Hi, we want our own small collaborative robot arm: six axes, standing on a bench, with a two-finger gripper. It's for small machine shops where somebody still loads the lathe by hand all day. I expect to sell 300 a year, and parts plus labour should stay under €9,000 an arm, not counting the control cabinet.

It has to carry 3 kg at the flange, gripper included, and reach 580 mm from the shoulder to the wrist centre. It should also pick parts as near as 200 mm from the shoulder. Joints turn at 180°/s, base and tool go at least 300° either way, and it comes back to the same spot within 0.2 mm. The work weighs up to 2 kg and is oily. Each finger side presses with 60 N, the gripper opens 20 mm, and it keeps its grip if the power fails. It runs two shifts a day among oil mist and coolant splashes. Keep the arm under 20 kg. People stand next to it without a fence, so it must notice a bump and stop (ISO/TS 15066), stay where it is when power goes or a stop is pressed, and let someone free it and push it away by hand. No wires outside between base and flange, please, but customers need places to clip an air hose. A dead joint should be replaceable on site with hand tools.

What it fits: our benches have M10 threads on a 175 mm square and two 8 mm dowels, 175 mm apart on its centre line. Keep the base within 300 x 300 mm. Tools bolt on to ISO 9409-1-50-4-M6. The existing cabinet gives 600 W at 48 V on three lines, fused at 8, 1 and 1 A, plus CAN. Its stop circuit cuts the 8 A line and one of the others, and has a spare two-channel input. The cable ends in a twelve-pin M23 plug.

**Design reasoning**

**What the stretched arm asks of each joint**

The worst steady load is the arm held out level. I put the load at the fingertips, 185 mm beyond the wrist centre. The part and gripper then give about 23 N m at the shoulder. The links beyond it, roughly 7 kg with their centre near 0.36 m, add about 25 N m. I size J2 for 50 N m. The same sum gives about 22 N m at the elbow. At J5 the load gives 3 × 9.81 × 0.185 = 5.4 N m. J4, whose axis passes 31 mm beside the wrist centre, sees slightly more, and the wrist's own weight brings it to about 6 N m.

Two shifts a day mean that these torques must lie under the continuous ratings, not the peaks. An emergency stop comes on top. With about 3 kg m² of inertia, stopping from 180°/s in 0.2 s takes 3 × 3.14 / 0.2 = 47 N m, so J2 sees nearly 100 N m for a moment.

**Folding close to the base**

To pick at 200 mm, two 290 mm links must fold by 140°, which leaves 40° between them. If both lay in one plane, links 84 mm deep would overlap for the first 123 mm from the elbow. So the upper arm hangs on the shoulder's side, and the elbow brings the forearm back. The wrist centre lies in the plane of the base axis again. The elbow turns ±152°, which brings the wrist centre to 2 × 290 × cos 76° = 140 mm. The price is some twist in the upper arm, which a closed tube carries easily: even 157 N m would give 157,000 / 28,500 mm³ = 5.5 MPa in its plain middle.

At the wrist, a fork would hold J5 from both sides. Its second cheek would add width and cover the end where the wrist's electronics are reached. I use a one-sided crank.

**Six joints from three cartridges**

A good planetary gearbox with 3 arcminutes of play would let the flange wander by 656 × 0.00087 = 0.57 mm, which misses the 0.2 mm. Strain wave gears have practically no play, and they leave a hole in the middle for wires. All are 100:1, so 180°/s is 3,000 rpm at the motor.

| Joints | Gear size | Needed, steady | Joint rated / peak | Motor | Brake at the joint |
|---|---|---|---|---|---|
| J1, J2 | 25 | 50 N m at J2 | 65 / 157 N m | 1.4 N m | 120 N m |
| J3 | 20 | 22 N m | 35 / 82 N m | 0.75 N m | 120 N m |
| J4 to J6 | 14 | 6 N m at most | 7 / 19 N m | 0.25 N m | 20 N m |

Of these three sizes, the next one down fails at both shoulder and elbow: size 20 is good for 40 N m at the shoulder, and size 14 for 7.7 N m at the elbow. At 70% efficiency J2's rated torque needs 65 / 100 / 0.7 = 0.93 N m from its motor.

Each cartridge holds gear, crossed roller bearing, frameless motor, spring-applied brake and two encoders. It slides into its link and is held by one ring of screws, with one dowel there and one at its output to set its zero. Building one layout in three sizes serves the cost aim. The stator supports, cable tubes and seal plates are turned from 6061, and the motor shafts from 7075.

**Two drives crossing in the wrist**

J5 and J6 cross inside a housing 80 mm in diameter. A size 14 cartridge reaches 43 mm behind its seat. With J5 seated at the housing's end face, its encoder would run into that of J6. So J5 stands 19.5 mm out, into the forearm's eye, and both axes share one 70 mm board under the end cap.

That leaves little room for the hub that joins J5 to the forearm. It has one foot where the J4 hub has two, so I make it of C45 steel instead of 7075. I estimate 115 MPa in it at the 19 N m peak, still to be tested.

**Housings at 300 a year**

The upper arm is a closed hollow with two side mouths, so it can't be milled from one block, and a steel die core can't be drawn out of it. Every €30,000 of die tooling would also add €100 to each arm in the first year. The pedestal and the six link castings are therefore sand cast in A356 and heat treated. The links are machined only at seats, bores, holes and seams; the pedestal is turned outside as well.

The links have 3.5 mm walls. In the plain middle of the upper arm the 157 N m peak gives about 157,000 / 14,400 mm³ = 11 MPa, so there casting and stiffness set the wall, not strength. The sections through its two hatches must still be worked out, with fatigue, before release. The forearm is two halves on a middle seam, because the hub screws and the wires must be reached from inside. Four 70 mm hatches in shoulder, upper arm and elbow give access to the boards and to the screws of the J2 output. Their covers follow the curved skins and are printed in resin, which needs no moulds.

The base plate is 6061, 268 mm square and 13 mm thick. At J2's peak the arm tilts it, and two of its screws are pulled with only 157 / 0.175 / 2 = 450 N each, or one, over a corner, with at most 157 / 0.247 = 640 N.

**Wires through the middle**

The bus carries three 48 V rails, ground and a CAN pair through the joint bores. Base and forearm roll pass it through slip rings, and so does the tool roll with the tool's own supply and data link, so nobody has to count turns. J2, J3 and J5 turn less than a full turn either way, and there the wires simply twist along the axis. At full speed J2 and J3 together draw about (50 + 22) × 3.14 / 0.7 = 320 W, or 6.7 A, before losses in the motors. The drive rail, fused at 8 A in the cabinet, is meant for 6 A without end and 10 A for seconds, so such a move must be short.

Motor bridges, brakes with gate drivers, and electronics have separate rails. A stop cuts the first two, and the springs close the brakes whatever the software does. Energy from braking goes into a 4.7 ohm resistor on the plate: 54² / 4.7 = 620 W for the length of a controlled stop.

**Gripping oily steel**

An air gripper would need a hose along the arm. I use a gear motor with its own brake, a pinion and two racks. The pinion's 6 mm radius turns 1.2 N m into 200 N, or 100 N a rack. The fingers hang well below the slides, so friction takes a share, and I estimate 64 N at each jaw. With serrated stainless fingers and a friction of 0.3, the grip is 2 × 64 × 0.3 = 38 N against 19.6 N for a 2 kg part. With the base at full speed the part pulls about 25 N. If the stretched arm stops from full speed in 0.2 s, the fingertips slow at 0.765 × 3.14 / 0.2 = 12 m/s². On the way down the part then pulls 2 × (9.81 + 12) = 44 N and slips, so heavy work needs fingers shaped to hold it by an edge, a set for each kind of part, to be worked out from its drawing.

The gripper comes off, closed, after three screws. An adapter stays on the flange and comes off with four M6.

**Keeping oil out**

A rubber lip runs on a hard-anodised ring at the foot of the turning column. Two smaller lips, bonded on the rings of J4 and J5, run greased in bores of the forearm. Without them, gaps of 0.7 and 0.6 mm would lead to its wires. If the larger one presses with 10 N per metre of edge, at a friction of 1, it drags with 10 × 0.258 × 0.041 = 0.1 N m, and J4 has about 1 N m to spare. O-rings seal the hatches and the wrist cap, and the forearm seam has sealant. Each gear has its own output seal, and a second seal keeps its grease from motor and brake.

**Building and repairing it**

Cartridges, wrist and gripper are built aside. Assembly starts at the shoulder with J1 and J2, then goes down to the pedestal and plate. It then goes out through upper arm, elbow and forearm, threading the bus at each step. The forearm's back half closes over the wires once the wrist is on; flange, covers and gripper follow. For a joint change, some plug housings must come off their wires to pass the bores, and J4 and J5 mean cutting the forearm's sealant.

**Check against the brief**

- Payload 3 kg: static torques lie under the ratings, and a 2 kg part with about 0.7 kg of gripper makes 2.7 kg. Heat over two shifts is to be tested, and the gears' life worked out for a real cycle.
- Reach 580 mm, and down to 200 mm: met, 580 and 140 mm.
- 180°/s: rated so; to be tested under load. Missed in the shop until the force of a bump has been measured: at 0.25 m/s one joint turns the stretched arm at only 0.25 / 0.765 = 0.33 rad/s, or 19°/s.
- Base and tool 300° either way: met, 360°.
- Repeat within 0.2 mm: to be tested. One encoder step is 0.008 mm at the flange.
- 60 N a jaw: 64 N estimated, to be tested. Opening 20 mm: met, 2 × 10 mm. Grip without power: by the brake, to be tested on oily work; missed with plain fingers when 2 kg is stopped from full speed.
- Under 20 kg: 16.6 kg estimated, to be weighed.
- Base within 300 mm: met, 268 mm. M23, 48 V and CAN: socket and rails are there, but I still need your cable's pin order. Bench pattern: M10 holes and two 8 mm H7 holes at 175 mm. Both dowel holes are round, so one must become a slot unless your dowels prove exactly spaced.
- 600 W: the motors get only 8 × 48 = 384 W of it. J2 and J3 draw 320 W at steady load and full speed, before losses in the motors. Speeding up in 0.2 s, J2 alone would reach 97 × 3.14 / 0.7 = 435 W, so the controller must cap the total current. That cap has to be worked out, then tested with all joints accelerating.
- ISO flange: threads, pin, recess and outer pilot met (M6 and 6 mm on a 50 mm circle, 31.5 mm, 63 mm). A rim as wide as the wrist's 72 mm would keep off tools that centre on the standard's 63 mm outer pilot. So the rim is turned to 63 mm, and the gripper seats on the adapter.
- Bump detection: to be tested, from motor current and the difference between the encoders. With one joint at full speed the stretched fingertips already reach 0.765 × 3.14 = 2.4 m/s. The arm can't sense who stands near it, so in the shop the controller always holds the fingertips to 0.25 m/s until the force of a bump has been measured. That speed alone doesn't prove the limits of ISO/TS 15066 are kept, so until then nobody may stand beside it unfenced.
- Holding in a stop: the brakes exceed the static loads; to be tested.
- Pushing by hand: works through a release button while the arm has power and no stop is pressed. Missed with the power off or a stop pressed, because the brakes stay shut. A battery box that plugs into the inlet must feed brakes and electronics but not the motors, and free one joint while its button is held. Its circuit has to be worked out so that no single fault frees a second joint. Somebody has to carry the arm meanwhile.
- No outside wires up to the flange: met. One short sensor lead shows on the gripper.
- Hose clips: met, M4 threads in four links and a hook on the gripper.
- Oil and splashes: to be tested. Base, J4 and J5 have a lip seal on the outside; at the other joints narrow gaps stay open, and if coolant gets in there, J2, J3 and J6 need lips too. The lips at J4 and J5 run across the forearm's seam, so their wear has to be tested as well as their drag.
- Joint change with hand tools: possible, but slow at J4 and J5, and for J1 the arm must come off the bench; to be tried.
- €9,000: not costed. Sand castings, shared cartridges and printed covers serve it, but only quotes and counted hours can settle it, before release.

Two more points stay open. The arm joints have no hard stops, so software alone protects the twisting wires; J2, J3 and J5 must get stops. The slip rings will wear, and their maker must state their life in turns.

The model that follows doesn't yet have the battery box, the shaped fingers or these stops. All three must be in and tested before you sell an arm.

design.py (build123d, millimetres) builds the pieces and their assembly, and ends with product, the parts list, where each made piece names the folder of its shop programs. Its other words: bodies: what moves as one, the first standing still; joins: how the copies of a body hold; joints: a tree, each at 0 in the pose drawn; stops: copies that meet at the end of a range; couples: gears, screws, belts and cables; order: each copy with the way it comes from, and how far; show: about six seconds of the product at work; stands: false if it is held, hung or bolted down; mounted: what a wall, door or bench holds; yearly: how many are made in a year; spec: the ratings, loads, sizes and flows of such a product; drives: what moves each axis; tools: tool points with their payload; harnesses: wires and cables with their ends, holds and runs, cut to length; tolerances: datums, sizes and fits that matter, by piece. Part 1 of 3:

FILE: design.py
"""Six-axis collaborative arm with a two-finger gripper: 3 kg, 580 mm to the wrist centre."""
import math
from collections import defaultdict, namedtuple
from functools import cache
from types import SimpleNamespace as Sizes

from build123d import *


# ---------------------------------------------------------------- axes and pose
SHOULDER_Z = 213  # J2 above the table
UPPER_ARM = 290  # J2 to J3
FOREARM = 290  # J3 to J5
FOREARM_X = -31  # J4 beside the plane of J1 and J6
PLATE_TURN, LEAN, BEND = 15, 43, 90
PITCH = 180 - LEAN - BEND
RATIO = 100  # all strain wave gears

# Faces on which the six joint cartridges seat, each in its link's coordinates
J1_SEAT, J2_SEAT, J3_SEAT, J4_SEAT, J5_SEAT, J6_SEAT = -141, 64, 56, 130, -56, 48

WALL = 3.5  # castings
SLIP = 0.04  # play of a spigot, taken off the shaft
COLLAR_TIGHT, JOURNAL_TIGHT = 0.1, 0.008  # interference of press fits; the journals are k6
BOND, SNUG = 0.05, 0.02  # play of a bonded seat, and of one that centres an encoder ring
PIN_TIGHT, PIN_PLAY = 0.02, 0.02  # the hole that a dowel is pressed into is reamed so much under, the other so much over
RETAINED = 0.025  # play of a bearing that is set in retaining compound
LEAD_IN = 0.5

# ---------------------------------------------------------------- base
PLATE, PLATE_CORNERS, PLATE_T = 268, 300, 13
ANCHOR_PITCH, ANCHOR_D, ANCHOR_H = 175, 24, 10
ANCHOR_SEAT, ANCHOR_SINK, ANCHOR_SKIRT, ANCHOR_ROOM = 22, 6, 4, (17, 7)  # for an ISO 4762 M10 on an ISO 7092 washer, from above
SKIRT_D, SKIRT_TOP, SKIRT_WALL = 205, 49, 16
COLLAR_D, COLLAR_Z, COLLAR_TOP, LIP_T = 136, 81, 96, 5
WELL_D, WELL_WALL, WELL_FLOOR, COLLAR_SPIGOT = 123, 6, 44, 128  # the column turns in a well
TRACK_D, TRACK_SEAT, TRACK_W, TRACK_TOP = 120, 116, 10, 102  # the ring on which the lip runs
INLET_Z, INLET_FACE, RELEASE_X, RELEASE_FACE = 31, 101, -26, 90  # socket and sunken release button at the back
RESISTOR, RESISTOR_HOLES, RESISTOR_FOOT, RESISTOR_AT = (28, 49, 15), (21.4, 39.7), 2, (-45, 0)  # 50 W housing

# ---------------------------------------------------------------- skins
# A link lies about its own XY plane, X along J2 and Y along the link. A row is one oval section:
# x, y on the inner line, x, y on the outer line, and half its thickness.
ARM_ROOT_X, ARM_TOP_X, ELBOW_X, SLEEVE_X = 78, 75, 33, 45
FOREARM_ROOT, FOREARM_END = 135.7, -44
SHOULDER_ROWS = (
    (60, J1_SEAT, -60, J1_SEAT, 60), (60, -100, -60, -100, 60), (60, -72, -60, -72, 60), (60, -64, -60, -42, 60),
    (60.3, -62.6, -59, -12, 59.5), (60.7, -61.6, -52, 15, 59), (61.2, -60.8, -38, 38, 58.5), (61.8, -60.2, -15, 50, 58.5),
    (62.5, -59.8, 12, 56, 58.5), (63.2, -59.6, 39, 58.5, 59), (J2_SEAT, -59.5, J2_SEAT, 59.5, 59.5))
UPPER_ARM_ROWS = (
    (ARM_ROOT_X, 54, ARM_ROOT_X, -54, 54), (79, 54.2, 104, -52, 53), (80, 55, 128, -40, 51), (81, 56, 144, -16, 49),
    (81.5, 58, 149, 16, 47), (82, 66, 150, 52, 45), (82, 100, 150, 100, 43), (82, 150, 149, 150, 42),
    (82, 200, 150, 200, 42), (82, 232, 151, 240, 43), (81, 240, 149, 272, 44), (79.5, 242.5, 143, 303, 45),
    (78, 243.7, 126, 325, 45.5), (76.5, 244.3, 101, 334, 45.5), (ARM_TOP_X, 244.5, ARM_TOP_X, 335.5, 45.5))
ELBOW_ROWS = (
    (ELBOW_X, 46.5, ELBOW_X, -46.5, 46.5), (26, 46.5, 11, -46.5, 46.5), (22, 47, -14, -47, 47), (19, 48.5, -39, -45, 47),
    (17, 50.5, -59, -30, 47), (15.7, 54, -70, -4, 46), (15, 58, -73, 27, 45.5), (14.5, 68, -74, 60, 45),
    (14, 98, -75, 98, 44.5), (13, J4_SEAT, -75, J4_SEAT, 44))
FOREARM_ROWS = (
    (13, FOREARM_ROOT, -75, FOREARM_ROOT, 44), (12.5, 147, -75, 143, 43.5), (7, 158, -75, 151, 42), (-4, 164, -76, 159, 39.5),
    (-22, 168, -79, 167, 35.5), (-40, 172, -84, 175, 30.5), (-52, 181, -90, 186, 27), (-57, 198, -93.5, 202, 25.5),
    (-58, 226, -93.5, 228, 26), (-57, 243, -93.5, 260, 30.5), (-53, 248, -93, 292, 36.5), (-49.5, 248.7, -84, 316, 40),
    (-46.5, 248.4, -65, 329, 41.5), (FOREARM_END, 248, FOREARM_END, 332, 42))
SLEEVE_D, NOSE_D, ELBOW_HUB_D = 91, 91.5, 84
CROSS_D, CROSS_FROM, CROSS_TO, STEM_D, STEM_BLEND = 80, -36.5, 40, 72, 5
CAP_D, CAP_T, CAP_BORE, CAP_SPIGOT, CAP_RECESS = 79, 5, 73, 10.5, 55

# ---------------------------------------------------------------- tool, measured down from the wrist centre
FLANGE_D, FLANGE_TOP, FLANGE_STEP, FLANGE_Z = 75, 57.5, 68, 76
ISO_PCD, ISO_RECESS, ISO_RIM, ISO_PIN = 50, 31.5, 63, 6  # ISO 9409-1-50-4-M6
ADAPTER_D, ADAPTER_WEB, ADAPTER_END = 61, 3.5, 83.3  # inside the tool housing, which seats on its end
CASE_D, CASE_BORE, CASE_FLOOR, CASE_END = 68, 52, 84.8, 103
BLOCK_ANGLE, BLOCK_FROM, BLOCK_TO, BLOCK_W, BUTTON_Z, LEAD_Z = 165, 32, 46, 24, 89, 96.5
NECK_D, DISC_D, DISC_TOP, DISC_END = 30, 66, 120, 132
LUG_ANGLE, LUG_FLAT, LUG_W, LUG_Z, SENSOR_ANGLE, SENSOR_Z = 20, 32, 10, 127, 140, 126
BODY_D, BODY_FLOOR, BODY_END = 62, 147, 152
JAW_W, JAW_DEPTH, JAW_END, FINGER_T, FINGER_END, STROKE = 18, 33, 175, 2.5, 185, 10
SERRATION_PITCH, SERRATION_DEPTH = 1.25, 0.5  # between the shut fingers
MODULE, TEETH, BACKLASH = 0.6, 20, 0.06  # pinion and racks
PINION_R = MODULE * TEETH / 2
RACK_FROM, RACK_TO, RACK_BACK, RACK_TOP = -14, 18, 14, 138
TONGUE_FROM, TONGUE_TO, TONGUE_W = 1, 17.2, 6.5  # from a rack through the floor to its jaw
MAGNET_D, MAGNET_T, MAGNET_AT = 5, 5, (-10.4, 10.4)  # under the jaw sensor when the jaws are shut
MAGNET_STEP, MAGNET_SUNK = (-5.5, 7.8), 1  # the inner corner of the step in which it stands
GEAR_HEAD_D, GEAR_HEAD_L, GRIP_MOTOR_Z = 22, 32, 135  # three planetary stages, and the face on which they seat
GRIP_MOTOR_D, GRIP_MOTOR_L, GRIP_BRAKE_L = 20, 14, 12  # behind them a flat brushless motor with Hall sensors, and its brake

# ---------------------------------------------------------------- boards
BOARD_T, WASHER_T = 1.6, 0.5
DRIVE_BOARD_D, DRIVE_BOARD_FLAT, DRIVE_BOARD_BORE, PILLAR_PCD, DRIVE_PILLAR = 68, 28, 10, 46, 10
WRIST_BOARD_D, WRIST_BOARD_PCD = 70, 63
TOOL_BOARD_D, TOOL_BOARD_BORE, TOOL_BOARD_PCD, TOOL_BOARD_Z, TOOL_PLUG_R = 50, 23, 36, 101, 15.2
BASE_BOARD, BASE_BOARD_HOLES, BASE_BOARD_AT, BASE_PILLAR = (52, 68), (44, 60), (42, 4), 6

# ---------------------------------------------------------------- joint cartridges
# z = 0 is the link's seat and +z the output. J1 to J3 share the large core, J4 to J6 the small one.
# bearing: at both ends of the motor shaft. tail: between that shaft and the cable tube. seal: on the wave generator's hub.
# tight: the shaft's interference in the wave generator's H7 bore. flats: across the two flats that drive the brake's hub.
Ring = namedtuple("Ring", "name bore d w")
B6805, B6702, MR128 = Ring("Large bearing", 25, 37, 7), Ring("Small bearing", 15, 21, 4), Ring("Tube bearing", 8, 12, 3.5)
LARGE = Sizes(name="Large", bearing=B6805, tail=B6702, seal=Ring("Large input seal", 32, 42, 4), cam_bore=28, tight=0.07, tube=18, tube_bore=12.5,
              brake_d=60, brake_t=13, brake_pcd=52, brake_screw=(3, 14), brake_grip=9.5, flats=23.8, shield=5,
              ring_split=26, reader_d=38, reader_pcd=48, capsule=39, rings=24, stub=(5, 9))
SMALL = Sizes(name="Small", bearing=B6702, tail=MR128, seal=Ring("Small input seal", 20, 26, 3), cam_bore=17, tight=0.06, tube=10, tube_bore=6.5,
              brake_d=39, brake_t=11, brake_pcd=33, brake_screw=(2, 12), brake_grip=8.5, flats=13.8, shield=4,
              ring_split=15, reader_d=25, reader_pcd=34, capsule=17, rings=12, stub=(3.2, 3.2))
SUPPORT_FLANGE, SEAL_PLATE_T, CUP_BOSS, BEARING_WALL = 2, 1.5, 24, 3
BRAKE_FLOAT = 1.5  # free at each end of a brake's hub, for the disc's 0.1 of travel, its wear and the stack of lengths
BEARING_INSET, RING_GAP = 1.2, 0.5  # from the brake's front to the rear bearing, and from its back to the encoder ring
LEAD_ANGLE = 35  # the motor's leads leave on one side of +x, the brake's on the other


def cartridge(**given):
    """A joint size, with the levels of its stack from the gear backward."""
    s = Sizes(**given)
    s.cup, s.teeth_from = s.size * 2.54, s.gear_back + SEAL_PLATE_T + 0.5
    s.stack_top = s.gear_back - 1 - s.coil
    s.stack_end = s.stack_top - s.stack
    s.rotor_top, s.rotor_end = s.stack_top + 2, s.stack_end - 1
    s.floor = s.stack_end - s.coil - 1
    s.rear = s.floor - s.core.shield
    s.rear_bearing_z = s.rear + BEARING_INSET
    s.boss_d, s.boss_top = s.core.bearing.d + 2 * BEARING_WALL, s.rear_bearing_z + s.core.bearing.w
    s.brake_back = s.rear - s.core.brake_t
    s.shaft_end, s.tube_end = s.brake_back - 2.5, s.brake_back - 5
    return s


# Sizes 25 and 20 have cups of full length, 31 and 26 mm; size 14 has the flat one. A pin: diameter, length, and how deep it is pressed in.
S25 = cartridge(size=25, core=LARGE, flange=106, flange_top=8, pcd=98, screws=12, thread=4, pin=(4, 10, 5), barrel=90, case=89, face=21, disc=68,
                out_pcd=52, out_screws=8, out_thread=5, out_pin=(6, 10, 5), gear_back=-21, cup_top=12, teeth_w=10, bearing_z=0.5,
                stator=85, stack=13, coil=5.5, rim=2.2, gap_d=63, rotor=51, lead_r=37, lead_d=4.5)
S20 = cartridge(size=20, core=LARGE, flange=86, flange_top=8, pcd=80, screws=12, thread=3, pin=(3, 30, 6), barrel=74, case=72, face=29, disc=56,
                out_pcd=45, out_screws=6, out_thread=5, out_pin=(6, 10, 5), gear_back=-8, cup_top=20, teeth_w=8, bearing_z=8.5,
                stator=70, stack=10, coil=5, rim=2, gap_d=51, rotor=40, lead_r=32.2, lead_d=4)
S14 = cartridge(size=14, core=SMALL, flange=66, flange_top=6, pcd=60, screws=8, thread=3, pin=(3, 8, 4), barrel=54, case=52, face=18, disc=34,
                out_pcd=24, out_screws=6, out_thread=3, out_pin=(4, 8, 4.5), gear_back=-2, cup_top=10, teeth_w=5, bearing_z=8,
                stator=50, stack=8, coil=4, rim=1.6, gap_d=35, rotor=26, lead_r=21.6, lead_d=3.5)

# ---------------------------------------------------------------- screws: pitch, head diameter, key
METRIC = {2: (0.4, 3.8, 1.5), 2.5: (0.45, 4.5, 2), 3: (0.5, 5.5, 2.5), 4: (0.7, 7, 3), 5: (0.8, 8.5, 4), 6: (1, 10, 5),
          8: (1.25, 13, 6), 10: (1.5, 16, 8)}

# ================================================================ helpers
UP, DOWN = (Align.CENTER, Align.CENTER, Align.MIN), (Align.CENTER, Align.CENTER, Align.MAX)
X, Y, Z = Vector(1, 0, 0), Vector(0, 1, 0), Vector(0, 0, 1)

# A set of like holes. Each place is a mouth, with z out of the metal. Kinds: "drill", "ream", "flat" (counterbore),
# "sink" (countersunk for that screw), "tap" (blind), "tap through", "pocket" (milled), "bore" (H7, with a lead-in), "seal" (for a cover's O-ring).
# mouth: the diameter of a countersink round a thread.
Holes = namedtuple("Holes", "kind d depth places pitch mouth", defaults=[None, None])


def frame(origin, z_dir, x_dir=None):
    return Plane(origin, x_dir=x_dir, z_dir=z_dir).location


def circle_of(pcd, count, z=0, start=0, on=Location(), under=False):
    """Places on a bolt circle; under: they face -z."""
    return [on * Rot(0, 0, start + k * 360 / count) * Pos(pcd / 2, 0, z) * Rot(180 * under, 0, 0) for k in range(count)]


def radial(d, z, angles, on=Location()):
    """Places on a cylinder, facing outward."""
    return [on * Rot(0, 0, a) * Pos(d / 2, 0, z) * Rot(0, 90, 0) for a in angles]


def raised(places, by):
    return [at * Pos(0, 0, by) for at in places]


def pitch_of(holes):
    return holes.pitch or METRIC[holes.d][0]


def clearance(thread):
    return {2: 2.4, 2.5: 2.9, 3: 3.4, 4: 4.5, 5: 5.5, 6: 6.6, 8: 9, 10: 11}[thread]


def corners(profile):
    """(radius, z) of a turned outline that is given as (diameter, z) or (diameter, z, chamfer)."""
    points, out = [Vector(p[0] / 2, p[1]) for p in profile], []
    for k, (p, given) in enumerate(zip(points, profile)):
        beside = (points[k - 1], points[(k + 1) % len(points)])
        out += [p + (q - p).normalized() * given[2] for q in beside] if len(given) > 2 else [p]
    return [(p.X, p.Y) for p in out]


def outline(points, plane=Plane.XY):
    return plane * Face(Wire.make_polygon(points))


def half_section(profile):
    return outline(corners(profile), Plane.XZ)


def turned(profile):
    return Solid.revolve(half_section(profile), 360, Axis.Z)


def rod(d, low, high):
    return Solid.make_cylinder(d / 2, high - low, Plane.XY.offset(low))


def block(x, y, z):
    return Solid.make_box(x[1] - x[0], y[1] - y[0], z[1] - z[0], Plane((x[0], y[0], z[0])))


def ring_profile(outer, inner, low, high, edge=0.3):
    return [(inner, low, edge), (outer, low, edge), (outer, high, edge), (inner, high, edge)]


def groove(d, low, high, outer):
    return half_section([(d, low), (outer, low), (outer, high), (d, high)])


def drill(*sets):
    """Cuts sets of holes in the piece that is being built."""
    for holes in sets:
        d, depth = holes.d, holes.depth
        wall = [(d, 0.5), (d, -depth)]
        if holes.kind == "tap":
            wall += [(d - pitch_of(holes), -depth), (d - pitch_of(holes), -depth - 2 * pitch_of(holes))]
        elif holes.kind == "sink":
            wall = [(2.24 * d + 1, 0.5), (clearance(d), (clearance(d) - 2.24 * d) / 2), (clearance(d), -depth)]
        elif holes.kind == "bore":
            wall = [(d + 4 * LEAD_IN, LEAD_IN), (d, -LEAD_IN), (d, -depth)]
        elif holes.kind == "seal":
            wall = seal_wall(d, 0.5, -depth)
        if holes.mouth:
            wall = [(holes.mouth + 1, 0.5), (d, (d - holes.mouth) / 2), *wall[1:]]
        tool = turned([(0, wall[0][1]), *wall, (0, wall[-1][1])])
        add([at * tool for at in holes.places], mode=Mode.SUBTRACT)


def eased(rows, count=22):
    """Rows at even steps, on curves that pass through the given ones without overshooting them."""
    steps = [(math.dist(a[:2], b[:2]) + math.dist(a[2:4], b[2:4])) / 2 for a, b in zip(rows, rows[1:])]
    rates = [[(v - u) / h for u, v in zip(a, b)] for a, b, h in zip(rows, rows[1:], steps)]
    between = [[math.copysign(min(abs(p + q) / 2, 2 * abs(p), 2 * abs(q)), p) if p * q > 0 else 0 for p, q in zip(a, b)]
               for a, b in zip(rates, rates[1:])]
    slopes, out = [rates[0], *between, rates[-1]], []
    for i in range(count):
        s, k = i * sum(steps) / (count - 1), 0
        while k < len(steps) - 1 and s > steps[k]:
            s, k = s - steps[k], k + 1
        t, h = s / steps[k], steps[k]
        out.append([(1 + 2 * t) * (1 - t) ** 2 * a + t * (1 - t) ** 2 * h * p + t * t * (3 - 2 * t) * b + t * t * (t - 1) * h * q
                    for a, b, p, q in zip(rows[k], rows[k + 1], slopes[k], slopes[k + 1])])
    return out


def inset(rows, wall):
    """The rows of the room that lies a wall's thickness inside."""
    out = []
    for k, row in enumerate(rows):
        before, after, points = rows[max(k - 1, 0)], rows[min(k + 1, len(rows) - 1)], []
        for i, j in ((0, 2), (2, 0)):
            here = Vector(*row[i:i + 2])
            across = (Vector(*row[j:j + 2]) - here).normalized()
            along = (Vector(*after[i:i + 2]) - Vector(*before[i:i + 2])).normalized()
            inward = (across - along * across.dot(along)).normalized() if 0 < k < len(rows) - 1 else across
            points += tuple(here + inward * wall)[:2]
        out.append((*points, row[4] - wall))
    return out


def half_oval(x0, y0, x1, y1, height):
    middle, across, up, step = Vector(x0 + x1, y0 + y1) / 2, Vector(x0 - x1, y0 - y1) / 2, Z * height, math.pi / 10
    points = [middle + across * math.cos(k * step) + up * math.sin(k * step) for k in range(11)]
    return Edge.make_spline(points, [up * step, up * -step], parameters=list(range(11)), scale=False)


@cache
def skin(rows, wall=0, side=0):
    """The solid through a link's rows. With wall: the room inside. side: only the half at +z (1) or -z (-1)."""
    arcs = [half_oval(*row) for row in eased(inset(rows, wall) if wall else rows)]
    upper = Shell.make_loft([Wire([arc]) for arc in arcs]).face()
    if not side:
        ends = [Face(Wire([arc, arc.mirror(Plane.XY)])) for arc in (arcs[0], arcs[-1])]
        return Solid(Shell([upper, upper.mirror(Plane.XY), *ends]))
    chords = [Edge.make_line(arc @ 0, arc @ 1) for arc in (arcs[0], arcs[-1])]
    ends = [Face(Wire([arc, chord])) for arc, chord in zip((arcs[0], arcs[-1]), chords)]
    half = Solid(Shell([upper, Face(Wire([*upper.edges().sort_by(Axis.Z)[:2], *chords])), *ends]))
    return half if side > 0 else half.mirror(Plane.XY)


def on_skin(rows, inside, way):
    """Where a ray from inside a link comes out, facing outward."""
    point, normal = max(skin(rows).find_intersection_points(Axis(inside, way)), key=lambda hit: hit[0].dot(Vector(way)))
    return frame(point, normal)


# ================================================================ frames of the links and cartridges
def link_frame(origin, lean):
    return Location(origin) * Rot(90 + lean, 0, 0)


BASE = Rot(0, 0, PLATE_TURN)
SHOULDER = link_frame((0, 0, SHOULDER_Z), 0)
ARM = link_frame((0, 0, SHOULDER_Z), LEAN)
ELBOW = link_frame((ARM * Pos(0, UPPER_ARM)).position, LEAN + BEND)
WRIST = link_frame((ELBOW * Pos(0, FOREARM)).position, LEAN + BEND + PITCH)
TOOL = WRIST * frame((0, 0, 0), Y, X)

# Each cartridge in the link that houses it, and (OUT) in the link that it carries
J1_IN = frame((0, J1_SEAT, 0), -Y, -X)
J2_IN = frame((J2_SEAT, 0, 0), X, -Y)
J3_IN = frame((J3_SEAT, UPPER_ARM, 0), -X, -Y)
J4_IN = frame((FOREARM_X, J4_SEAT, 0), Y, Z)
J5_IN = frame((J5_SEAT, 0, 0), -X, -Y)
J6_IN = frame((0, J6_SEAT, 0), Y, X)
J1_OUT = frame((0, 0, SHOULDER_Z + J1_SEAT), -Z, X)
J2_OUT = J2_IN
J3_OUT = frame((J3_SEAT, 0, 0), -X, Z)
J4_OUT = J4_IN
J5_OUT = frame((J5_SEAT, FOREARM, 0), -X, Z)
J6_OUT = Pos(0, 0, J6_SEAT)


# ================================================================ standard parts
def hex_socket(key, top, depth):
    with BuildSketch(Plane.XY.offset(top)) as hexagon:
        RegularPolygon(key / 2, 6, major_radius=False)
    extrude(hexagon.sketch, -depth, mode=Mode.SUBTRACT)


def make_cap_screw(d, length):
    pitch, head, key = METRIC[d]
    with BuildPart() as screw:
        revolve(half_section([(0, -length), (d, -length), (d, 0), (head, 0), (head, d, d / 10), (0, d)]))
        hex_socket(key, d, 0.55 * d)
    return screw.part


def make_sunk_screw(d, length):
    with BuildPart() as screw:
        revolve(half_section([(0, -length), (d, -length), (d, -0.62 * d), (2.24 * d, 0), (0, 0)]))
        hex_socket({2: 1.3, 3: 2, 4: 2.5}[d], 0, 0.44 * d)
    return screw.part


def make_button_screw(d, length):
    head, key = {2.5: (4.7, 1.5), 3: (5.7, 2), 6: (10.5, 4)}[d]
    with BuildPart() as screw:
        revolve(half_section([(0, -length), (d, -length), (d, 0), (head, 0), (0.91 * head, 0.22 * d), (0.8 * d, 0.55 * d), (0, 0.55 * d)]))
        hex_socket(key, 0.55 * d, 0.34 * d)
    return screw.part


def make_set_screw(d, length):
    with BuildPart() as screw:
        revolve(half_section([(0, -length), (d, -length, 0.12 * d), (d, 0), (0, 0)]))
        hex_socket(d / 2, 0, 0.4 * d)
    return screw.part


def make_dowel(d, length):
    with BuildPart() as dowel:
        revolve(half_section([(0, 0), (d, 0, d / 10), (d, length, d / 10), (0, length)]))
    return dowel.part


def make_pillar(length):
    with BuildPart() as pillar:
        with BuildSketch():
            RegularPolygon(2.5, 6, major_radius=False, rotation=30)
        extrude(amount=length)
        Cylinder(1.25, 4, align=DOWN)
        drill(Holes("drill", 2.5, 5, [Pos(0, 0, length)]))
    return pillar.part


def make_board_washer():
    with BuildPart() as washer:
        Cylinder(3, WASHER_T, align=UP)
        Hole(1.35)
    return washer.part


def make_grommet(hole, bore, panel, below, above):
    rim, top = hole + 3, panel + above
    with BuildPart() as grommet:
        revolve(half_section([(bore, -below, 0.3), (rim, -below, 0.3), (rim, 0), (hole, 0), (hole, panel), (rim, panel), (rim, top, 0.3), (bore, top, 0.3)]))
    return grommet.part


def make_o_ring(bore):
    with BuildPart() as ring:
        Torus(bore / 2 + 0.75, 0.75)
    return ring.part


def make_bearing_ring(size, outer):
    shoulder = size.bore / 2 + 0.16 * (size.d - size.bore)
    with BuildPart() as ring:
        with BuildSketch():
            Circle(size.d / 2 if outer else shoulder)
            Circle(shoulder + 0.2 if outer else size.bore / 2, mode=Mode.SUBTRACT)
        extrude(amount=size.w)
    return ring.part


def make_input_seal(size):
    """Its lip points to the grease, at +z."""
    lip, case = size.bore - 0.4, size.d + 0.2
    with BuildPart() as seal:
        revolve(half_section([(size.bore + 1, 0), (case, 0, 0.3), (case, size.w), (size.d - 2, size.w), (size.d - 2, 1), (size.bore + 2.6, 1),
                              (size.bore + 1.6, size.w - 0.3), (lip, size.w - 0.8)]))
    return seal.part


# ================================================================ joint cartridge: bought units
# A dowel at +x clocks each flange and each output to its link. The encoders are zeroed on the bench, with these two in line.
def flange_places(s, z, on=Location()):
    return circle_of(s.pcd, s.screws, z, 180 / s.screws, on)


def output_places(s, z, on=Location()):
    return circle_of(s.out_pcd, s.out_screws, z, 180 / s.out_screws, on)


def output_threads(s):
    return Holes("tap through", s.out_thread, 1.6 * s.out_thread + 0.4, output_places(s, s.face))


def output_pin(s):
    return Holes("ream", s.out_pin[0] - PIN_TIGHT, s.out_pin[2], circle_of(s.out_pcd, 1, s.face))


def over_output_pin(s, z, depth, on=Location(), under=False):
    return Holes("ream", s.out_pin[0] + PIN_PLAY, depth, circle_of(s.out_pcd, 1, z, 0, on, under))


def over_flange_pin(s, z, depth, under=False):
    return Holes("ream", s.pin[0] + PIN_PLAY, depth, circle_of(s.pcd, 1, z, under=under))


def pillar_places(z):
    return circle_of(PILLAR_PCD, 3, z, 60, under=True)


def roller_track(s, play=0):
    """The wall between the rings of the crossed roller bearing, which lies round the cup's closed end."""
    d, top, rollers = s.cup + 7 + play, s.face - 5.5, 0.28 * s.size
    return [(d, top - rollers - 2 - play), (d, top - rollers - 1), (d + rollers, top - rollers / 2 - 1), (d, top - 1), (d, top + play)]


def make_gear_housing(s):
    """Circular spline and the outer ring of the crossed roller bearing."""
    bore, top, recess, track = s.cup + 0.4, s.face - 3, s.gear_back + SEAL_PLATE_T, roller_track(s, 0.5)
    with BuildPart() as housing:
        revolve(half_section([
            (bore, recess), (s.stator - 6, recess), (s.stator - 6, s.gear_back, 0.3), (s.stator, s.gear_back, LEAD_IN), (s.stator, SUPPORT_FLANGE),
            (s.flange - SLIP, SUPPORT_FLANGE), (s.flange - SLIP, s.flange_top, 0.2), (s.case, s.flange_top), (s.case, top, LEAD_IN),
            (s.disc + 6, top), (s.disc + 6, top - 2), *track[::-1], (bore, track[0][1])]))
        drill(Holes("drill", clearance(s.thread), s.flange_top, flange_places(s, s.flange_top)), over_flange_pin(s, s.flange_top, s.flange_top))
    return housing.part


def make_gear_output(s):
    """Inner ring of the crossed roller bearing, with the cup's clamp ring, which seats the shaft's front bearing and the cable tube."""
    c, track = s.core, roller_track(s)
    seat, clamp, web = s.bearing_z + c.bearing.w, c.bearing.d + 4, s.cup_top - 1.5
    with BuildPart() as output:
        revolve(half_section([
            (c.bearing.d + RETAINED, s.bearing_z), (clamp, s.bearing_z), (clamp, web), (CUP_BOSS, web), (CUP_BOSS, s.cup_top), (s.cup + 1, s.cup_top),
            (s.cup + 1, track[0][1]), *track, (s.disc - SLIP, track[-1][1]), (s.disc - SLIP, s.face, LEAD_IN),
            (c.tube - 2, s.face, 0.3), (c.tube - 2, s.face - 1), (c.tube + BOND, s.face - 1), (c.tube + BOND, seat + 1),
            (c.bearing.d - 2, seat + 1), (c.bearing.d - 2, seat), (c.bearing.d + RETAINED, seat)]))
        drill(output_threads(s), output_pin(s))
    return output.part


def make_gear_seal(s):
    lip = s.disc - 0.6
    with BuildPart() as seal:
        revolve(half_section([(s.disc + 2, s.face - 5), (s.disc + 6, s.face - 5), (s.disc + 6, s.face - 3), (lip, s.face - 3), (lip, s.face - 3.6)]))
    return seal.part


def make_flexspline(s):
    with BuildPart() as spline:
        revolve(half_section([(s.cup - 1.6, s.teeth_from), (s.cup, s.teeth_from), (s.cup, s.cup_top, 1), (CUP_BOSS, s.cup_top),
                              (CUP_BOSS, s.cup_top - 1.5), (s.cup - 1.6, s.cup_top - 1.5)]))
    return spline.part


def make_wave_generator(s):
    c, top = s.core, s.teeth_from + s.teeth_w
    with BuildPart() as cam:
        revolve(half_section([(c.cam_bore, s.rotor_top, 0.3), (c.seal.bore, s.rotor_top, LEAD_IN), (c.seal.bore, s.teeth_from),
                              (s.cup - 2, s.teeth_from, LEAD_IN), (s.cup - 2, top, LEAD_IN), (c.cam_bore, top)]))
    return cam.part


def motor_lead(s):
    return circle_of(2 * s.lead_r, 1, s.rear, LEAD_ANGLE, under=True)[0]


def make_stator(s):
    with BuildPart() as stack:
        with BuildSketch(Plane.XY.offset(s.stack_end)):
            Circle(s.stator / 2)
            Circle(s.gap_d / 2, mode=Mode.SUBTRACT)
            with PolarLocations(s.gap_d / 2, 18):
                Rectangle(2.4, 1.2, mode=Mode.SUBTRACT)
        extrude(amount=s.stack)
    return stack.part


def make_windings(s):
    with BuildPart() as windings:
        for low in (s.stack_top, s.stack_end - s.coil):
            revolve(half_section(ring_profile(s.stator - 2 * s.rim, s.gap_d + 2.6, low, low + s.coil, 0.6)))
        add(motor_lead(s) * rod(s.lead_d - 2.4, -s.core.shield - 2, 0))
    return windings.part


def make_rotor(s):
    with BuildPart() as rotor:
        with BuildSketch(Plane.XY.offset(s.rotor_end)):
            Circle(s.gap_d / 2 - 0.6)
            Circle(s.rotor / 2, mode=Mode.SUBTRACT)
            with PolarLocations(s.gap_d / 2 - 0.6, 20):
                Rectangle(4, 0.5, mode=Mode.SUBTRACT)
        extrude(amount=s.rotor_top - s.rotor_end)
    return rotor.part


def brake_places(core, z):
    return circle_of(core.brake_pcd, 3, z, under=True)


def brake_threads(core):
    reader = Holes("tap through", 2, 4.5, circle_of(core.reader_pcd, 2, -core.brake_t, 90, under=True))
    return [reader, Holes("tap through", 2.5, 5, pillar_places(-core.brake_t))] if core is LARGE else [reader]


def make_brake_body(core):
    """Friction plate, armature, springs and coil; z = 0 lies on the stator support."""
    bore, room = core.bearing.bore + 5, core.brake_pcd - 6
    thread = core.brake_screw[0]
    with BuildPart() as brake:
        revolve(half_section([(bore, -core.brake_t), (core.brake_d, -core.brake_t, LEAD_IN), (core.brake_d, 0), (bore, 0), (bore, -1.4),
                              (room, -1.4), (room, -3.6), (bore, -3.6)]))
        drill(Holes("drill", clearance(thread), core.brake_t, brake_places(core, -core.brake_t)),
              Holes("flat", METRIC[thread][1] + 0.5, core.brake_t - core.brake_grip, brake_places(core, -core.brake_t)), *brake_threads(core))
    return brake.part


def make_brake_disc(core):
    """Its hub slides on the shaft's two flats, and floats between the bearing's inner ring and the encoder ring."""
    bore, disc = core.bearing.bore, core.brake_pcd - 7
    front, back = BEARING_INSET - BRAKE_FLOAT, BRAKE_FLOAT - RING_GAP - core.brake_t
    with BuildPart() as rotor:
        revolve(half_section([(0, back), (bore + 3, back), (bore + 3, -3.5), (disc, -3.5), (disc, -1.5), (bore + 3, -1.5), (bore + 3, front), (0, front)]))
        with BuildSketch():
            Circle((bore - SLIP) / 2)
            Rectangle(core.flats + SLIP, bore, mode=Mode.INTERSECT)
        extrude(amount=-back, both=True, mode=Mode.SUBTRACT)
    return rotor.part


def make_motor_encoder_ring(core):
    """z = 0 is the brake's back, as for the other parts of the encoder."""
    d = core.reader_d - 3
    with BuildPart() as ring:
        revolve(half_section([(core.flats, -2.5), (core.ring_split + 1, -2.5), (core.ring_split + 1, -5), (d, -5), (d, -RING_GAP), (core.flats, -RING_GAP)]))
    return ring.part


def make_output_encoder_ring(core):
    """Its hub stops on the inner ring of the tube's bearing."""
    bore, d = core.tail.bore, core.ring_split - 0.5
    with BuildPart() as ring:
        revolve(half_section([(bore, -5), (d, -5), (d, -3), (bore + 1.2, -3), (bore + 1.2, -2.5), (bore, -2.5)]))
    return ring.part


READER_BACK, READER_HOLE = -7, 5


def make_encoder_reader(core):
    """A closed can, which keeps wires off the rings."""
    d, hole = core.reader_d, READER_HOLE if core is SMALL else core.tube_bore
    with BuildPart() as reader:
        revolve(half_section([(hole, READER_BACK), (d, READER_BACK, 0.3), (d, 0), (d - 2, 0), (d - 2, READER_BACK + 1), (hole, READER_BACK + 1)]))
        for turn in (0, 180):
            add(Rot(0, 0, turn) * block((-2.5, 2.5), (d / 2 - 0.8, core.reader_pcd / 2 + 2.2), (-2, 0)))
        drill(Holes("drill", 2.2, 2, circle_of(core.reader_pcd, 2, -2, 90, under=True)))
    return reader.part


def make_slip_ring(core):
    """A capsule of gold rings, bonded in the cable tube; z = 0 is that tube's end."""
    d, bore = core.tube_bore - 0.1, core.stub[0] + 0.06
    with BuildPart() as case:
        revolve(half_section([(bore, 0), (d, 0), (d, core.capsule, 0.3), (0, core.capsule), (0, core.capsule - 2), (bore, core.capsule - 2)]))
    return case.part


def make_slip_ring_rotor(core):
    """A grommet holds its stub, as a soft coupling."""
    d, length = core.stub
    with BuildPart() as rotor:
        revolve(half_section([(0, -length), (d, -length, 0.3), (d, core.capsule - 2.1), (0, core.capsule - 2.1)]))
    return rotor.part


# ================================================================ joint cartridge: made pieces
def support_profile(s):
    seat, room = s.core.bearing.d + RETAINED, s.stator - 2
    return [(seat, s.rear, 0.3), (s.barrel - SLIP, s.rear, 0.8), (s.barrel - SLIP, 0), (s.flange - 0.2, 0),
            (s.flange - 0.2, SUPPORT_FLANGE), (s.stator + BOND, SUPPORT_FLANGE, LEAD_IN), (s.stator + BOND, s.stack_end), (room, s.stack_end),
            (room, s.boss_top), (seat, s.boss_top, 0.3)]


def winding_moat(s):
    """Takes the winding's head, round the boss that carries the rear bearing over its whole width."""
    return s.boss_d, s.floor, s.boss_top, s.stator - 2


def support_holes(s):
    c = s.core
    return [Holes("drill", clearance(s.thread), SUPPORT_FLANGE, flange_places(s, SUPPORT_FLANGE)), over_flange_pin(s, SUPPORT_FLANGE, SUPPORT_FLANGE + 1),
            Holes("tap through", c.brake_screw[0], c.shield, brake_places(c, s.rear)), Holes("flat", s.lead_d, c.shield + 2.5, [motor_lead(s)])]


def make_stator_support(s):
    with BuildPart() as support:
        revolve(half_section(support_profile(s)))
        revolve(groove(*winding_moat(s)), mode=Mode.SUBTRACT)
        drill(*support_holes(s))
    return support.part


def seal_plate_profile(s):
    seal, d, top = s.core.seal, s.stator - 6 - BOND, s.gear_back + SEAL_PLATE_T
    seat = top - seal.w
    return [(seal.bore + 2, seat - 0.8), (seal.d + 4, seat - 0.8), (seal.d + 4, s.gear_back), (d, s.gear_back), (d, top, 0.3), (seal.d, top, 0.3),
            (seal.d, seat), (seal.bore + 2, seat)]


def make_seal_plate(s):
    """Bonded into the gear's back, it carries the input seal and keeps the grease from motor and brake."""
    with BuildPart() as plate:
        revolve(half_section(seal_plate_profile(s)))
    return plate.part


def shaft_profile(s):
    """From the back: seats of the tube's bearing, encoder ring, brake, rear bearing, rotor, wave generator and front bearing."""
    c = s.core
    bore, tail, ring, hub = c.tube + 1, c.tail.d + SNUG, c.flats - SNUG, c.bearing.bore - 0.1
    journal, cam, rotor = c.bearing.bore + JOURNAL_TIGHT, c.cam_bore + c.tight, s.rotor - BOND
    tail_seat, rear_seat, front, collar = s.shaft_end + c.tail.w + 0.5, s.boss_top, s.bearing_z + c.bearing.w, s.rotor_end - 1
    return [(bore, tail_seat), (tail, tail_seat), (tail, s.shaft_end, 0.2), (ring, s.shaft_end, 0.2), (ring, s.brake_back - RING_GAP), (hub, s.brake_back - RING_GAP),
            (hub, s.rear_bearing_z - 0.5), (journal, s.rear_bearing_z), (journal, rear_seat), (c.cam_bore, rear_seat), (c.cam_bore, collar),
            (s.rotor + 3, collar), (s.rotor + 3, s.rotor_end), (rotor, s.rotor_end), (rotor, s.rotor_top, LEAD_IN), (cam, s.rotor_top),
            (cam, s.bearing_z, 0.3), (journal, s.bearing_z), (journal, front, 0.4), (bore, front)]


def make_motor_shaft(s):
    c = s.core
    with BuildPart() as shaft:
        revolve(half_section(shaft_profile(s)))
        for turn in (0, 180):
            add(Rot(0, 0, turn) * block((c.flats / 2, c.flats), (-5, 5), (s.brake_back - RING_GAP, s.rear_bearing_z)), mode=Mode.SUBTRACT)
    return shaft.part


def tube_profile(s):
    c, top = s.core, s.face - 1
    seat, shoulder = c.tail.bore - SNUG, s.shaft_end + c.tail.w
    return [(c.tube_bore, s.tube_end, 0.2), (seat, s.tube_end, 0.2), (seat, shoulder), (c.tail.bore + 1.2, shoulder), (c.tube, shoulder + 2),
            (c.tube, top, 0.2), (c.tube_bore, top, (c.tube - 2 - c.tube_bore) / 2)]


def make_cable_tube(s):
    """Bonded in the gear's output while a bearing in the motor shaft centres its other end. That bearing and the encoder's ring share one seat."""
    with BuildPart() as tube:
        revolve(half_section(tube_profile(s)))
    return tube.part


# ================================================================ boards
DRIVE_BOARD_HOLES = Holes("drill", 2.7, BOARD_T, circle_of(PILLAR_PCD, 3, BOARD_T, 60))
WRIST_BOARD_HOLES = Holes("drill", 2.7, BOARD_T, circle_of(WRIST_BOARD_PCD, 3, BOARD_T))
TOOL_BOARD_HOLES = Holes("drill", 2.7, BOARD_T, circle_of(TOOL_BOARD_PCD, 2, BOARD_T, 90))
BASE_BOARD_PLACES = list(GridLocations(*BASE_BOARD_HOLES, 2, 2))


def make_drive_board():
    with BuildPart() as board:
        with BuildSketch():
            Circle(DRIVE_BOARD_D / 2)
            Circle(DRIVE_BOARD_BORE / 2, mode=Mode.SUBTRACT)
            with Locations((DRIVE_BOARD_FLAT, 0)):  # the leads pass this flat
                Rectangle(DRIVE_BOARD_D, DRIVE_BOARD_D, align=(Align.MIN, Align.CENTER), mode=Mode.SUBTRACT)
        extrude(amount=BOARD_T)
        drill(DRIVE_BOARD_HOLES)
    return board.part


def make_wrist_board():
    with BuildPart() as board:
        Cylinder(WRIST_BOARD_D / 2, BOARD_T, align=UP)
        drill(WRIST_BOARD_HOLES)
    return board.part


def make_tool_board():
    with BuildPart() as board:
        Cylinder(TOOL_BOARD_D / 2, BOARD_T, align=UP)
        Hole(TOOL_BOARD_BORE / 2)
        drill(TOOL_BOARD_HOLES)
    return board.part


def make_base_board():
    with BuildPart() as board:
        Box(*BASE_BOARD, BOARD_T, align=UP)
        drill(Holes("drill", 2.7, BOARD_T, raised(BASE_BOARD_PLACES, BOARD_T)))
    return board.part


# ================================================================ base
FOOT_PCD = SKIRT_D - SKIRT_WALL
ANCHORS = raised(GridLocations(ANCHOR_PITCH, ANCHOR_PITCH, 2, 2), PLATE_T)
FOOT_SINKS = Holes("flat", 14, 8.5, circle_of(FOOT_PCD, 6, under=True))
BASE_PILLARS = Holes("tap", 2.5, 5, [Pos(*BASE_BOARD_AT, PLATE_T) * at for at in BASE_BOARD_PLACES])
RESISTOR_FEET = [Pos(side * RESISTOR_HOLES[0] / 2, side * RESISTOR_HOLES[1] / 2) for side in (1, -1)]
RESISTOR_THREADS = Holes("tap", 3, 7, [Pos(*RESISTOR_AT, PLATE_T) * at for at in RESISTOR_FEET])
FOOT_PINS = Holes("ream", 6 - PIN_TIGHT, 5, circle_of(FOOT_PCD, 2, PLATE_T, 30))
TABLE_PINS = Holes("ream", 8, 8, circle_of(ANCHOR_PITCH, 2, 0, 90, under=True))  # for two dowels in the table
PLATE_HOLES = [Holes("drill", clearance(10), PLATE_T - ANCHOR_SINK, [at * Rot(180, 0, 0) for at in raised(ANCHORS, -PLATE_T)]), Holes("bore", ANCHOR_SEAT, ANCHOR_SINK, ANCHORS),
               Holes("drill", clearance(8), PLATE_T, FOOT_SINKS.places), FOOT_SINKS, BASE_PILLARS, RESISTOR_THREADS, FOOT_PINS, TABLE_PINS]


def plate_outline():
    with BuildSketch() as plan:
        Rectangle(PLATE, PLATE)
        Rectangle(PLATE_CORNERS, PLATE_CORNERS, rotation=45, mode=Mode.INTERSECT)
    return plan.sketch


def make_base_plate():
    with BuildPart() as plate:
        extrude(plate_outline(), PLATE_T)
        chamfer(plate.edges().group_by(Axis.Z)[-1], LEAD_IN)
        drill(*PLATE_HOLES)
    return plate.part


ANCHOR_PROFILE = [(0, ANCHOR_ROOM[1]), ANCHOR_ROOM, (ANCHOR_ROOM[0], -ANCHOR_SKIRT, 0.3), (ANCHOR_SEAT - 0.2, -ANCHOR_SKIRT, 0.3), (ANCHOR_SEAT - 0.2, 0),
                  (ANCHOR_D, 0, LEAD_IN), (ANCHOR_D, ANCHOR_H - 3), (ANCHOR_D - 1.5, ANCHOR_H - 1.4), (ANCHOR_D - 5, ANCHOR_H - 0.4),
                  (ANCHOR_D - 12, ANCHOR_H), (0, ANCHOR_H)]
ANCHOR_GROOVE = (ANCHOR_SEAT - 2.4, -3, -1)  # squeezes an O-ring 19 x 1.5 by a fifth: diameter, from, to


def make_anchor_cap():
    """It covers the head of a mounting screw. Its O-ring holds it in the plate's counterbore, and it pulls off by hand."""
    with BuildPart() as cap:
        revolve(half_section(ANCHOR_PROFILE))
        revolve(groove(*ANCHOR_GROOVE, ANCHOR_D), mode=Mode.SUBTRACT)
    return cap.part


RESISTOR_TAG, RESISTOR_TAG_Z = 35, 7.5


def make_braking_resistor():
    wide, long, high = RESISTOR
    with BuildPart() as resistor:
        Box(wide / 2, long, high, align=UP)
        Box(wide, long, RESISTOR_FOOT, align=UP)
        add(frame((0, 0, RESISTOR_TAG_Z), Y) * rod(2, -RESISTOR_TAG, RESISTOR_TAG))
        drill(Holes("drill", clearance(3), RESISTOR_FOOT, raised(RESISTOR_FEET, RESISTOR_FOOT)))
    return resistor.part


J1_FACE = SHOULDER_Z + J1_SEAT - S25.face
CABLE_BORE = 24  # through the links at J1 to J3
VAULT_CROWN_D, VAULT_CROWN, VAULT_EAVES = 141, 68, 51  # the cone thickens toward the skirt, which feeds its rim as it freezes
PEDESTAL_VAULT = [(WELL_D + 2 * WELL_WALL - 2, WELL_FLOOR, 2), (WELL_D + 2 * WELL_WALL, VAULT_CROWN, 1), (VAULT_CROWN_D, VAULT_CROWN),
                  (SKIRT_D - 2 * SKIRT_WALL - 3, VAULT_EAVES), (SKIRT_D - 2 * SKIRT_WALL, PLATE_T)]
PEDESTAL_PROFILE = [(CABLE_BORE, WELL_FLOOR, 1), *PEDESTAL_VAULT, (SKIRT_D, PLATE_T, LEAD_IN), (SKIRT_D, SKIRT_TOP, 1), (COLLAR_D, COLLAR_Z),
                    (COLLAR_SPIGOT, COLLAR_Z, LEAD_IN), (COLLAR_SPIGOT, COLLAR_Z - 6), (WELL_D, COLLAR_Z - 6), (WELL_D, J1_FACE + 2),
                    (S25.disc, J1_FACE + 2, LEAD_IN), (S25.disc, J1_FACE), (CABLE_BORE, J1_FACE)]
INLET, RELEASE = frame((0, INLET_FACE, INLET_Z), Y, X), frame((RELEASE_X, RELEASE_FACE, INLET_Z), Y, X)
J1_SCREWS = Holes("drill", clearance(5), J1_FACE - WELL_FLOOR, output_places(S25, S25.face + J1_FACE - WELL_FLOOR, J1_OUT))
J1_PIN = over_output_pin(S25, S25.face, 5.5, J1_OUT, under=True)  # blind, as this dowel hangs over the Base board
PEDESTAL_HOLES = [J1_SCREWS, J1_PIN,
                  Holes("tap", 8, 18, circle_of(FOOT_PCD, 6, PLATE_T, under=True)), Holes("ream", 6 + PIN_PLAY, 6, [at * Rot(180, 0, 0) for at in FOOT_PINS.places]),
                  Holes("flat", 16, 12, raised([RELEASE], 12)), Holes("tap through", 8, 11, [RELEASE], 1),
                  Holes("flat", 27, SKIRT_D / 2 - INLET_FACE, raised([INLET], SKIRT_D / 2 - INLET_FACE)), Holes("tap through", 20, 18, [INLET], 1.5)]


def make_pedestal():
    with BuildPart() as pedestal:
        revolve(half_section(PEDESTAL_PROFILE))
        drill(*PEDESTAL_HOLES)
    return pedestal.part


LIP_D, LIP_BORE, LIP_EDGE = COLLAR_D + 1, TRACK_D - 1, 2
LIP_PILOT, LIP_PILOT_H = 128, 2.5  # centres the lip on the collar
COLLAR_PROFILE = [(WELL_D, COLLAR_Z - 5), (COLLAR_SPIGOT + COLLAR_TIGHT, COLLAR_Z - 5, LEAD_IN), (COLLAR_SPIGOT + COLLAR_TIGHT, COLLAR_Z),
                  (COLLAR_D, COLLAR_Z, LEAD_IN), (COLLAR_D, COLLAR_TOP, LEAD_IN), (LIP_PILOT - BOND, COLLAR_TOP),
                  (LIP_PILOT - BOND, COLLAR_TOP + LIP_PILOT_H, LEAD_IN), (WELL_D, COLLAR_TOP + LIP_PILOT_H, LEAD_IN)]
TRACK_PROFILE = [(TRACK_SEAT, TRACK_TOP - TRACK_W, 0.3), (TRACK_D, TRACK_TOP - TRACK_W, 0.8), (TRACK_D, TRACK_TOP, 0.2), (TRACK_SEAT, TRACK_TOP, 0.3)]


def make_collar():
    with BuildPart() as collar:
        revolve(half_section(COLLAR_PROFILE))
    return collar.part


def make_seal_track():
    """Bonded on the column's foot, which is milled in one set-up with the J1 bore."""
    with BuildPart() as track:
        revolve(half_section(TRACK_PROFILE))
    return track.part


def make_collar_lip():
    """Its thin edge runs greased on the Seal track, and sheds what comes down the column."""
    with BuildPart() as lip:
        with BuildSketch(Plane.XZ) as section:
            Polygon(*corners([(LIP_PILOT, 0), (LIP_D, 0), (LIP_D, LIP_T), (LIP_BORE, LIP_T), (LIP_BORE, LIP_T - 0.8), (LIP_PILOT, LIP_T - 1.4)]), align=None)
            fillet(section.vertices().sort_by_distance((LIP_D / 2, LIP_T, 0))[0], LIP_EDGE)
        revolve()
    return lip.part


def make_inlet_socket():
    with BuildPart() as socket:
        revolve(half_section([(0, -18), (20, -18, 1), (20, 0), (26, 0), (26, 3), (23, 3), (23, 14, 1), (19, 14), (19, 5), (0, 5)]))
        drill(Holes("drill", 1, 6, circle_of(12, 9, 5) + circle_of(4.5, 3, 5)))
    return socket.part

# ================================================================ links
Hatch = namedtuple("Hatch", "rows at d height")
HATCH_D, COVER_GAP = 70, 0.2  # a hand reaches the boards' plugs
SHOULDER_HATCH = Hatch(SHOULDER_ROWS, frame((0, -50, -44), -Z, X), HATCH_D, 17)
ROOT_HATCH = Hatch(UPPER_ARM_ROWS, frame((127, 0, 0), X, Z), HATCH_D, 24)
TOP_HATCH = Hatch(UPPER_ARM_ROWS, frame((127, UPPER_ARM - 6, 0), X, Z), HATCH_D, 25)
ELBOW_HATCH = Hatch(ELBOW_ROWS, frame((-22, 18, 29), Z, X + Y), HATCH_D, 19)
LUG_D, LUG_T, COVER_FOOT = 18, 6, 3
SEAL_D, SEAL_LAND, SEAL_LEAD = 69, 3, 20  # the O-ring's bore, its height, and the angle of the lead-in above it (ISO 3601-2)
SEAL_MOUTH = SEAL_LAND + (HATCH_D - SEAL_D) / 2 / math.tan(math.radians(SEAL_LEAD))
COVER_GROOVE = (SEAL_D - 2.4, 1, 3)  # squeezes an O-ring 66 x 1.5 by a fifth: diameter, from, to


def hatch_screws(hatch, z):
    return circle_of(SEAL_D - 10, 2, z, on=hatch.at)


def hatch_rim(hatch):
    """The cast neck in which the cover seals, and its two screw lugs."""
    neck = hatch.at * (rod(hatch.d + 2 * WALL, 0, hatch.height) - rod(hatch.d - WALL, 0, hatch.height))
    return [neck, *[at * rod(LUG_D, -LUG_T, hatch.height) for at in circle_of(hatch.d, 2, on=hatch.at)]]


def seal_wall(d, top, seat, gap=0):
    """A hatch's bore from its mouth, which is wider than the free O-ring, over the lead-in down to the seat. With gap: the cover's rim."""
    return [(across - 2 * gap, z) for across, z in ((d, top), (d, seat + SEAL_MOUTH), (SEAL_D, seat + SEAL_LAND), (SEAL_D, seat))]


def hatch_holes(hatch):
    return [Holes("seal", hatch.d, hatch.height, raised([hatch.at], hatch.height)), Holes("tap through", 3, LUG_T + 1, hatch_screws(hatch, 0))]


def make_cover(hatch):
    """Its O-ring goes in greased."""
    top = hatch.height + 5
    with BuildPart() as cover:
        add(skin(hatch.rows))
        add(hatch.at * turned([(0, top), *seal_wall(hatch.d, top, 0, COVER_GAP), (0, 0)]), mode=Mode.INTERSECT)
        bosses = [at * Pos(2, 0) * rod(13, -1, hatch.height) for at in hatch_screws(hatch, 0)]
        add((skin(hatch.rows, 2.5) & hatch.at * rod(SEAL_D - 6, -1, hatch.height)).cut(*bosses), mode=Mode.SUBTRACT)
        revolve(hatch.at * groove(*COVER_GROOVE, hatch.d), hatch.at.z_axis, mode=Mode.SUBTRACT)
        drill(Holes("flat", 6.2, hatch.height - COVER_FOOT, hatch_screws(hatch, hatch.height)),
              Holes("drill", clearance(3), COVER_FOOT, hatch_screws(hatch, COVER_FOOT)))
    return cover.part


def mouth_boss(at, room, bore, depth):
    """The thick rim behind a link's mouth, which runs out into the wall of a room so wide."""
    low = -depth - (room - bore) / 8
    return at * turned([(0, 1), (room + 10, 1), (room + 10, low - 7), (room + 2, low - 7), (room - 3, low - 2), (room - 8, low), (bore - 10, -depth), (0, -depth)])


ARM_BRIDGES, FOREARM_BRIDGE = [Pos(136, 70), Pos(136, 210)], Pos(-79.5, 210, -6) * Rot(0, 180, 0)


def tie_bridge():
    """A handle for a cable tie, cast on a wall that lies toward +x."""
    return block((0, 16), (-8, 8), (-2, 2)) - block((4, 16), (-4, 4), (-2, 2))


def flange_pin(s, at):
    return Holes("ream", s.pin[0] - PIN_TIGHT, s.pin[2], circle_of(s.pcd, 1, on=at))


def cartridge_holes(s, at, depth):
    return [Holes("bore", s.barrel, depth, [at]), Holes("tap", s.thread, 9.5 if s.thread > 3 else 9, flange_places(s, 0, at)), flange_pin(s, at)]


# Threads in the skins, for the clips of a tool's hose; a screw plug shuts each
SHOULDER_PORT = Holes("tap through", 4, 6, [on_skin(SHOULDER_ROWS, (0, -87, 0), (-11, 0, 4))], mouth=6)
ARM_PORT = Holes("tap through", 4, 6, [on_skin(UPPER_ARM_ROWS, (115, 178, 0), (-7, 0, 5))])
ELBOW_PORT = Holes("tap through", 4, 10, [frame((ELBOW_X - 8, 46.6, 0), Y)])
WRIST_PORT = Holes("tap through", 4, 6, [frame((0, 0, -CROSS_D / 2), -Z)], mouth=6)

SHOULDER_HOLES = [*cartridge_holes(S25, J1_IN, 16), *cartridge_holes(S25, J2_IN, 16), *hatch_holes(SHOULDER_HATCH), SHOULDER_PORT]
COLUMN_FOOT = TRACK_TOP - SHOULDER_Z - J1_SEAT  # the length that is milled for the Seal track


def shoulder_room():
    bore = TRACK_SEAT - 2 * WALL - 1
    lining = J1_IN * turned([(bore, 0), (TRACK_D + 1, 0), (TRACK_D + 1, -COLUMN_FOOT - 9), (TRACK_SEAT - 1, -COLUMN_FOOT - 9), (bore, -COLUMN_FOOT - 2)])
    return skin(SHOULDER_ROWS, WALL).cut(lining, *[mouth_boss(at, 112, S25.barrel, 12) for at in (J1_IN, J2_IN)], *hatch_rim(SHOULDER_HATCH))


def make_shoulder_housing():
    with BuildPart() as housing:
        add(skin(SHOULDER_ROWS))
        add(shoulder_room(), mode=Mode.SUBTRACT)
        revolve(J1_IN * groove(TRACK_SEAT - BOND, -COLUMN_FOOT, 1, WELL_D), J1_IN.z_axis, mode=Mode.SUBTRACT)
        drill(*SHOULDER_HOLES)
    return housing.part


ARM_WEB = 7  # under the screws of the J2 output
ARM_ROOT, ARM_TOP = frame((ARM_ROOT_X, 0, 0), -X), J3_IN * Pos(0, 0, J3_SEAT - ARM_TOP_X)
ROOT_DEPTH = J2_SEAT + S25.face - ARM_ROOT_X
J2_SCREWS = output_places(S25, S25.face + ARM_WEB, J2_OUT)
UPPER_ARM_HOLES = [
    Holes("pocket", S25.case + 3, ROOT_DEPTH - 2, [ARM_ROOT]), Holes("bore", S25.disc, 2, raised([ARM_ROOT], 2 - ROOT_DEPTH)),
    Holes("pocket", CABLE_BORE, ARM_WEB + 2, raised([ARM_ROOT], -ROOT_DEPTH)),
    Holes("drill", clearance(5), ARM_WEB + 2, [at * Rot(180, 0, 0) for at in raised(J2_SCREWS, -ARM_WEB)]),
    over_output_pin(S25, S25.face, ARM_WEB + 2, J2_OUT, under=True),
    *cartridge_holes(S20, ARM_TOP, 16), *hatch_holes(ROOT_HATCH), *hatch_holes(TOP_HATCH), Holes("flat", 10, 1.5, raised(J2_SCREWS, 1.5)), ARM_PORT]


def upper_arm_room():
    bosses = mouth_boss(ARM_ROOT, 97, 93, ROOT_DEPTH + ARM_WEB + 1.5), mouth_boss(ARM_TOP, 84, S20.barrel, 12)
    return skin(UPPER_ARM_ROWS, WALL).cut(*bosses, *[at * tie_bridge() for at in ARM_BRIDGES], *hatch_rim(ROOT_HATCH), *hatch_rim(TOP_HATCH))


def make_upper_arm():
    with BuildPart() as arm:
        add(skin(UPPER_ARM_ROWS))
        add(upper_arm_room(), mode=Mode.SUBTRACT)
        drill(*UPPER_ARM_HOLES)
    return arm.part


# Sleeve, hub and ring of the elbow lie in the J3 cartridge's coordinates.
SLEEVE_BACK, SLEEVE_FRONT = J3_SEAT - ARM_TOP_X, J3_SEAT - SLEEVE_X
SLEEVE_PROFILE = [(S20.barrel, SLEEVE_BACK, LEAD_IN), (SLEEVE_D, SLEEVE_BACK, 0.6), (SLEEVE_D, SLEEVE_FRONT, 0.3), (S20.flange + 1, SLEEVE_FRONT, 0.3),
                  (S20.flange + 1, 0), (S20.barrel, 0, LEAD_IN)]
SLEEVE_HOLES = [Holes("drill", clearance(3), -SLEEVE_BACK, [at * Rot(180, 0, 0) for at in flange_places(S20, SLEEVE_BACK)]),
                over_flange_pin(S20, SLEEVE_BACK, -SLEEVE_BACK + 1, under=True)]


def make_elbow_sleeve():
    with BuildPart() as sleeve:
        revolve(half_section(SLEEVE_PROFILE))
        drill(*SLEEVE_HOLES)
    return sleeve.part


NOSE_END, HUB_END, NOSE_SCREW_Z, NOSE_ANGLES = SLEEVE_FRONT + 0.7, S20.face + 7, 16.8, range(0, 360, 45)
BAND_D, BAND_ANGLES = 94.5, (247.5, 337.5)  # the J3 ring; its two screws are at the back
ELBOW_HUB_PROFILE = [(S20.case + 1, NOSE_END + 0.5, 0.3), (ELBOW_HUB_D - SLIP, NOSE_END + 0.5, 0.3), (ELBOW_HUB_D - SLIP, HUB_END, 0.8),
                     (CABLE_BORE, HUB_END, 1), (CABLE_BORE, S20.face), (S20.disc, S20.face), (S20.disc, S20.face - 2, LEAD_IN),
                     (S20.case + 1, S20.face - 2)]
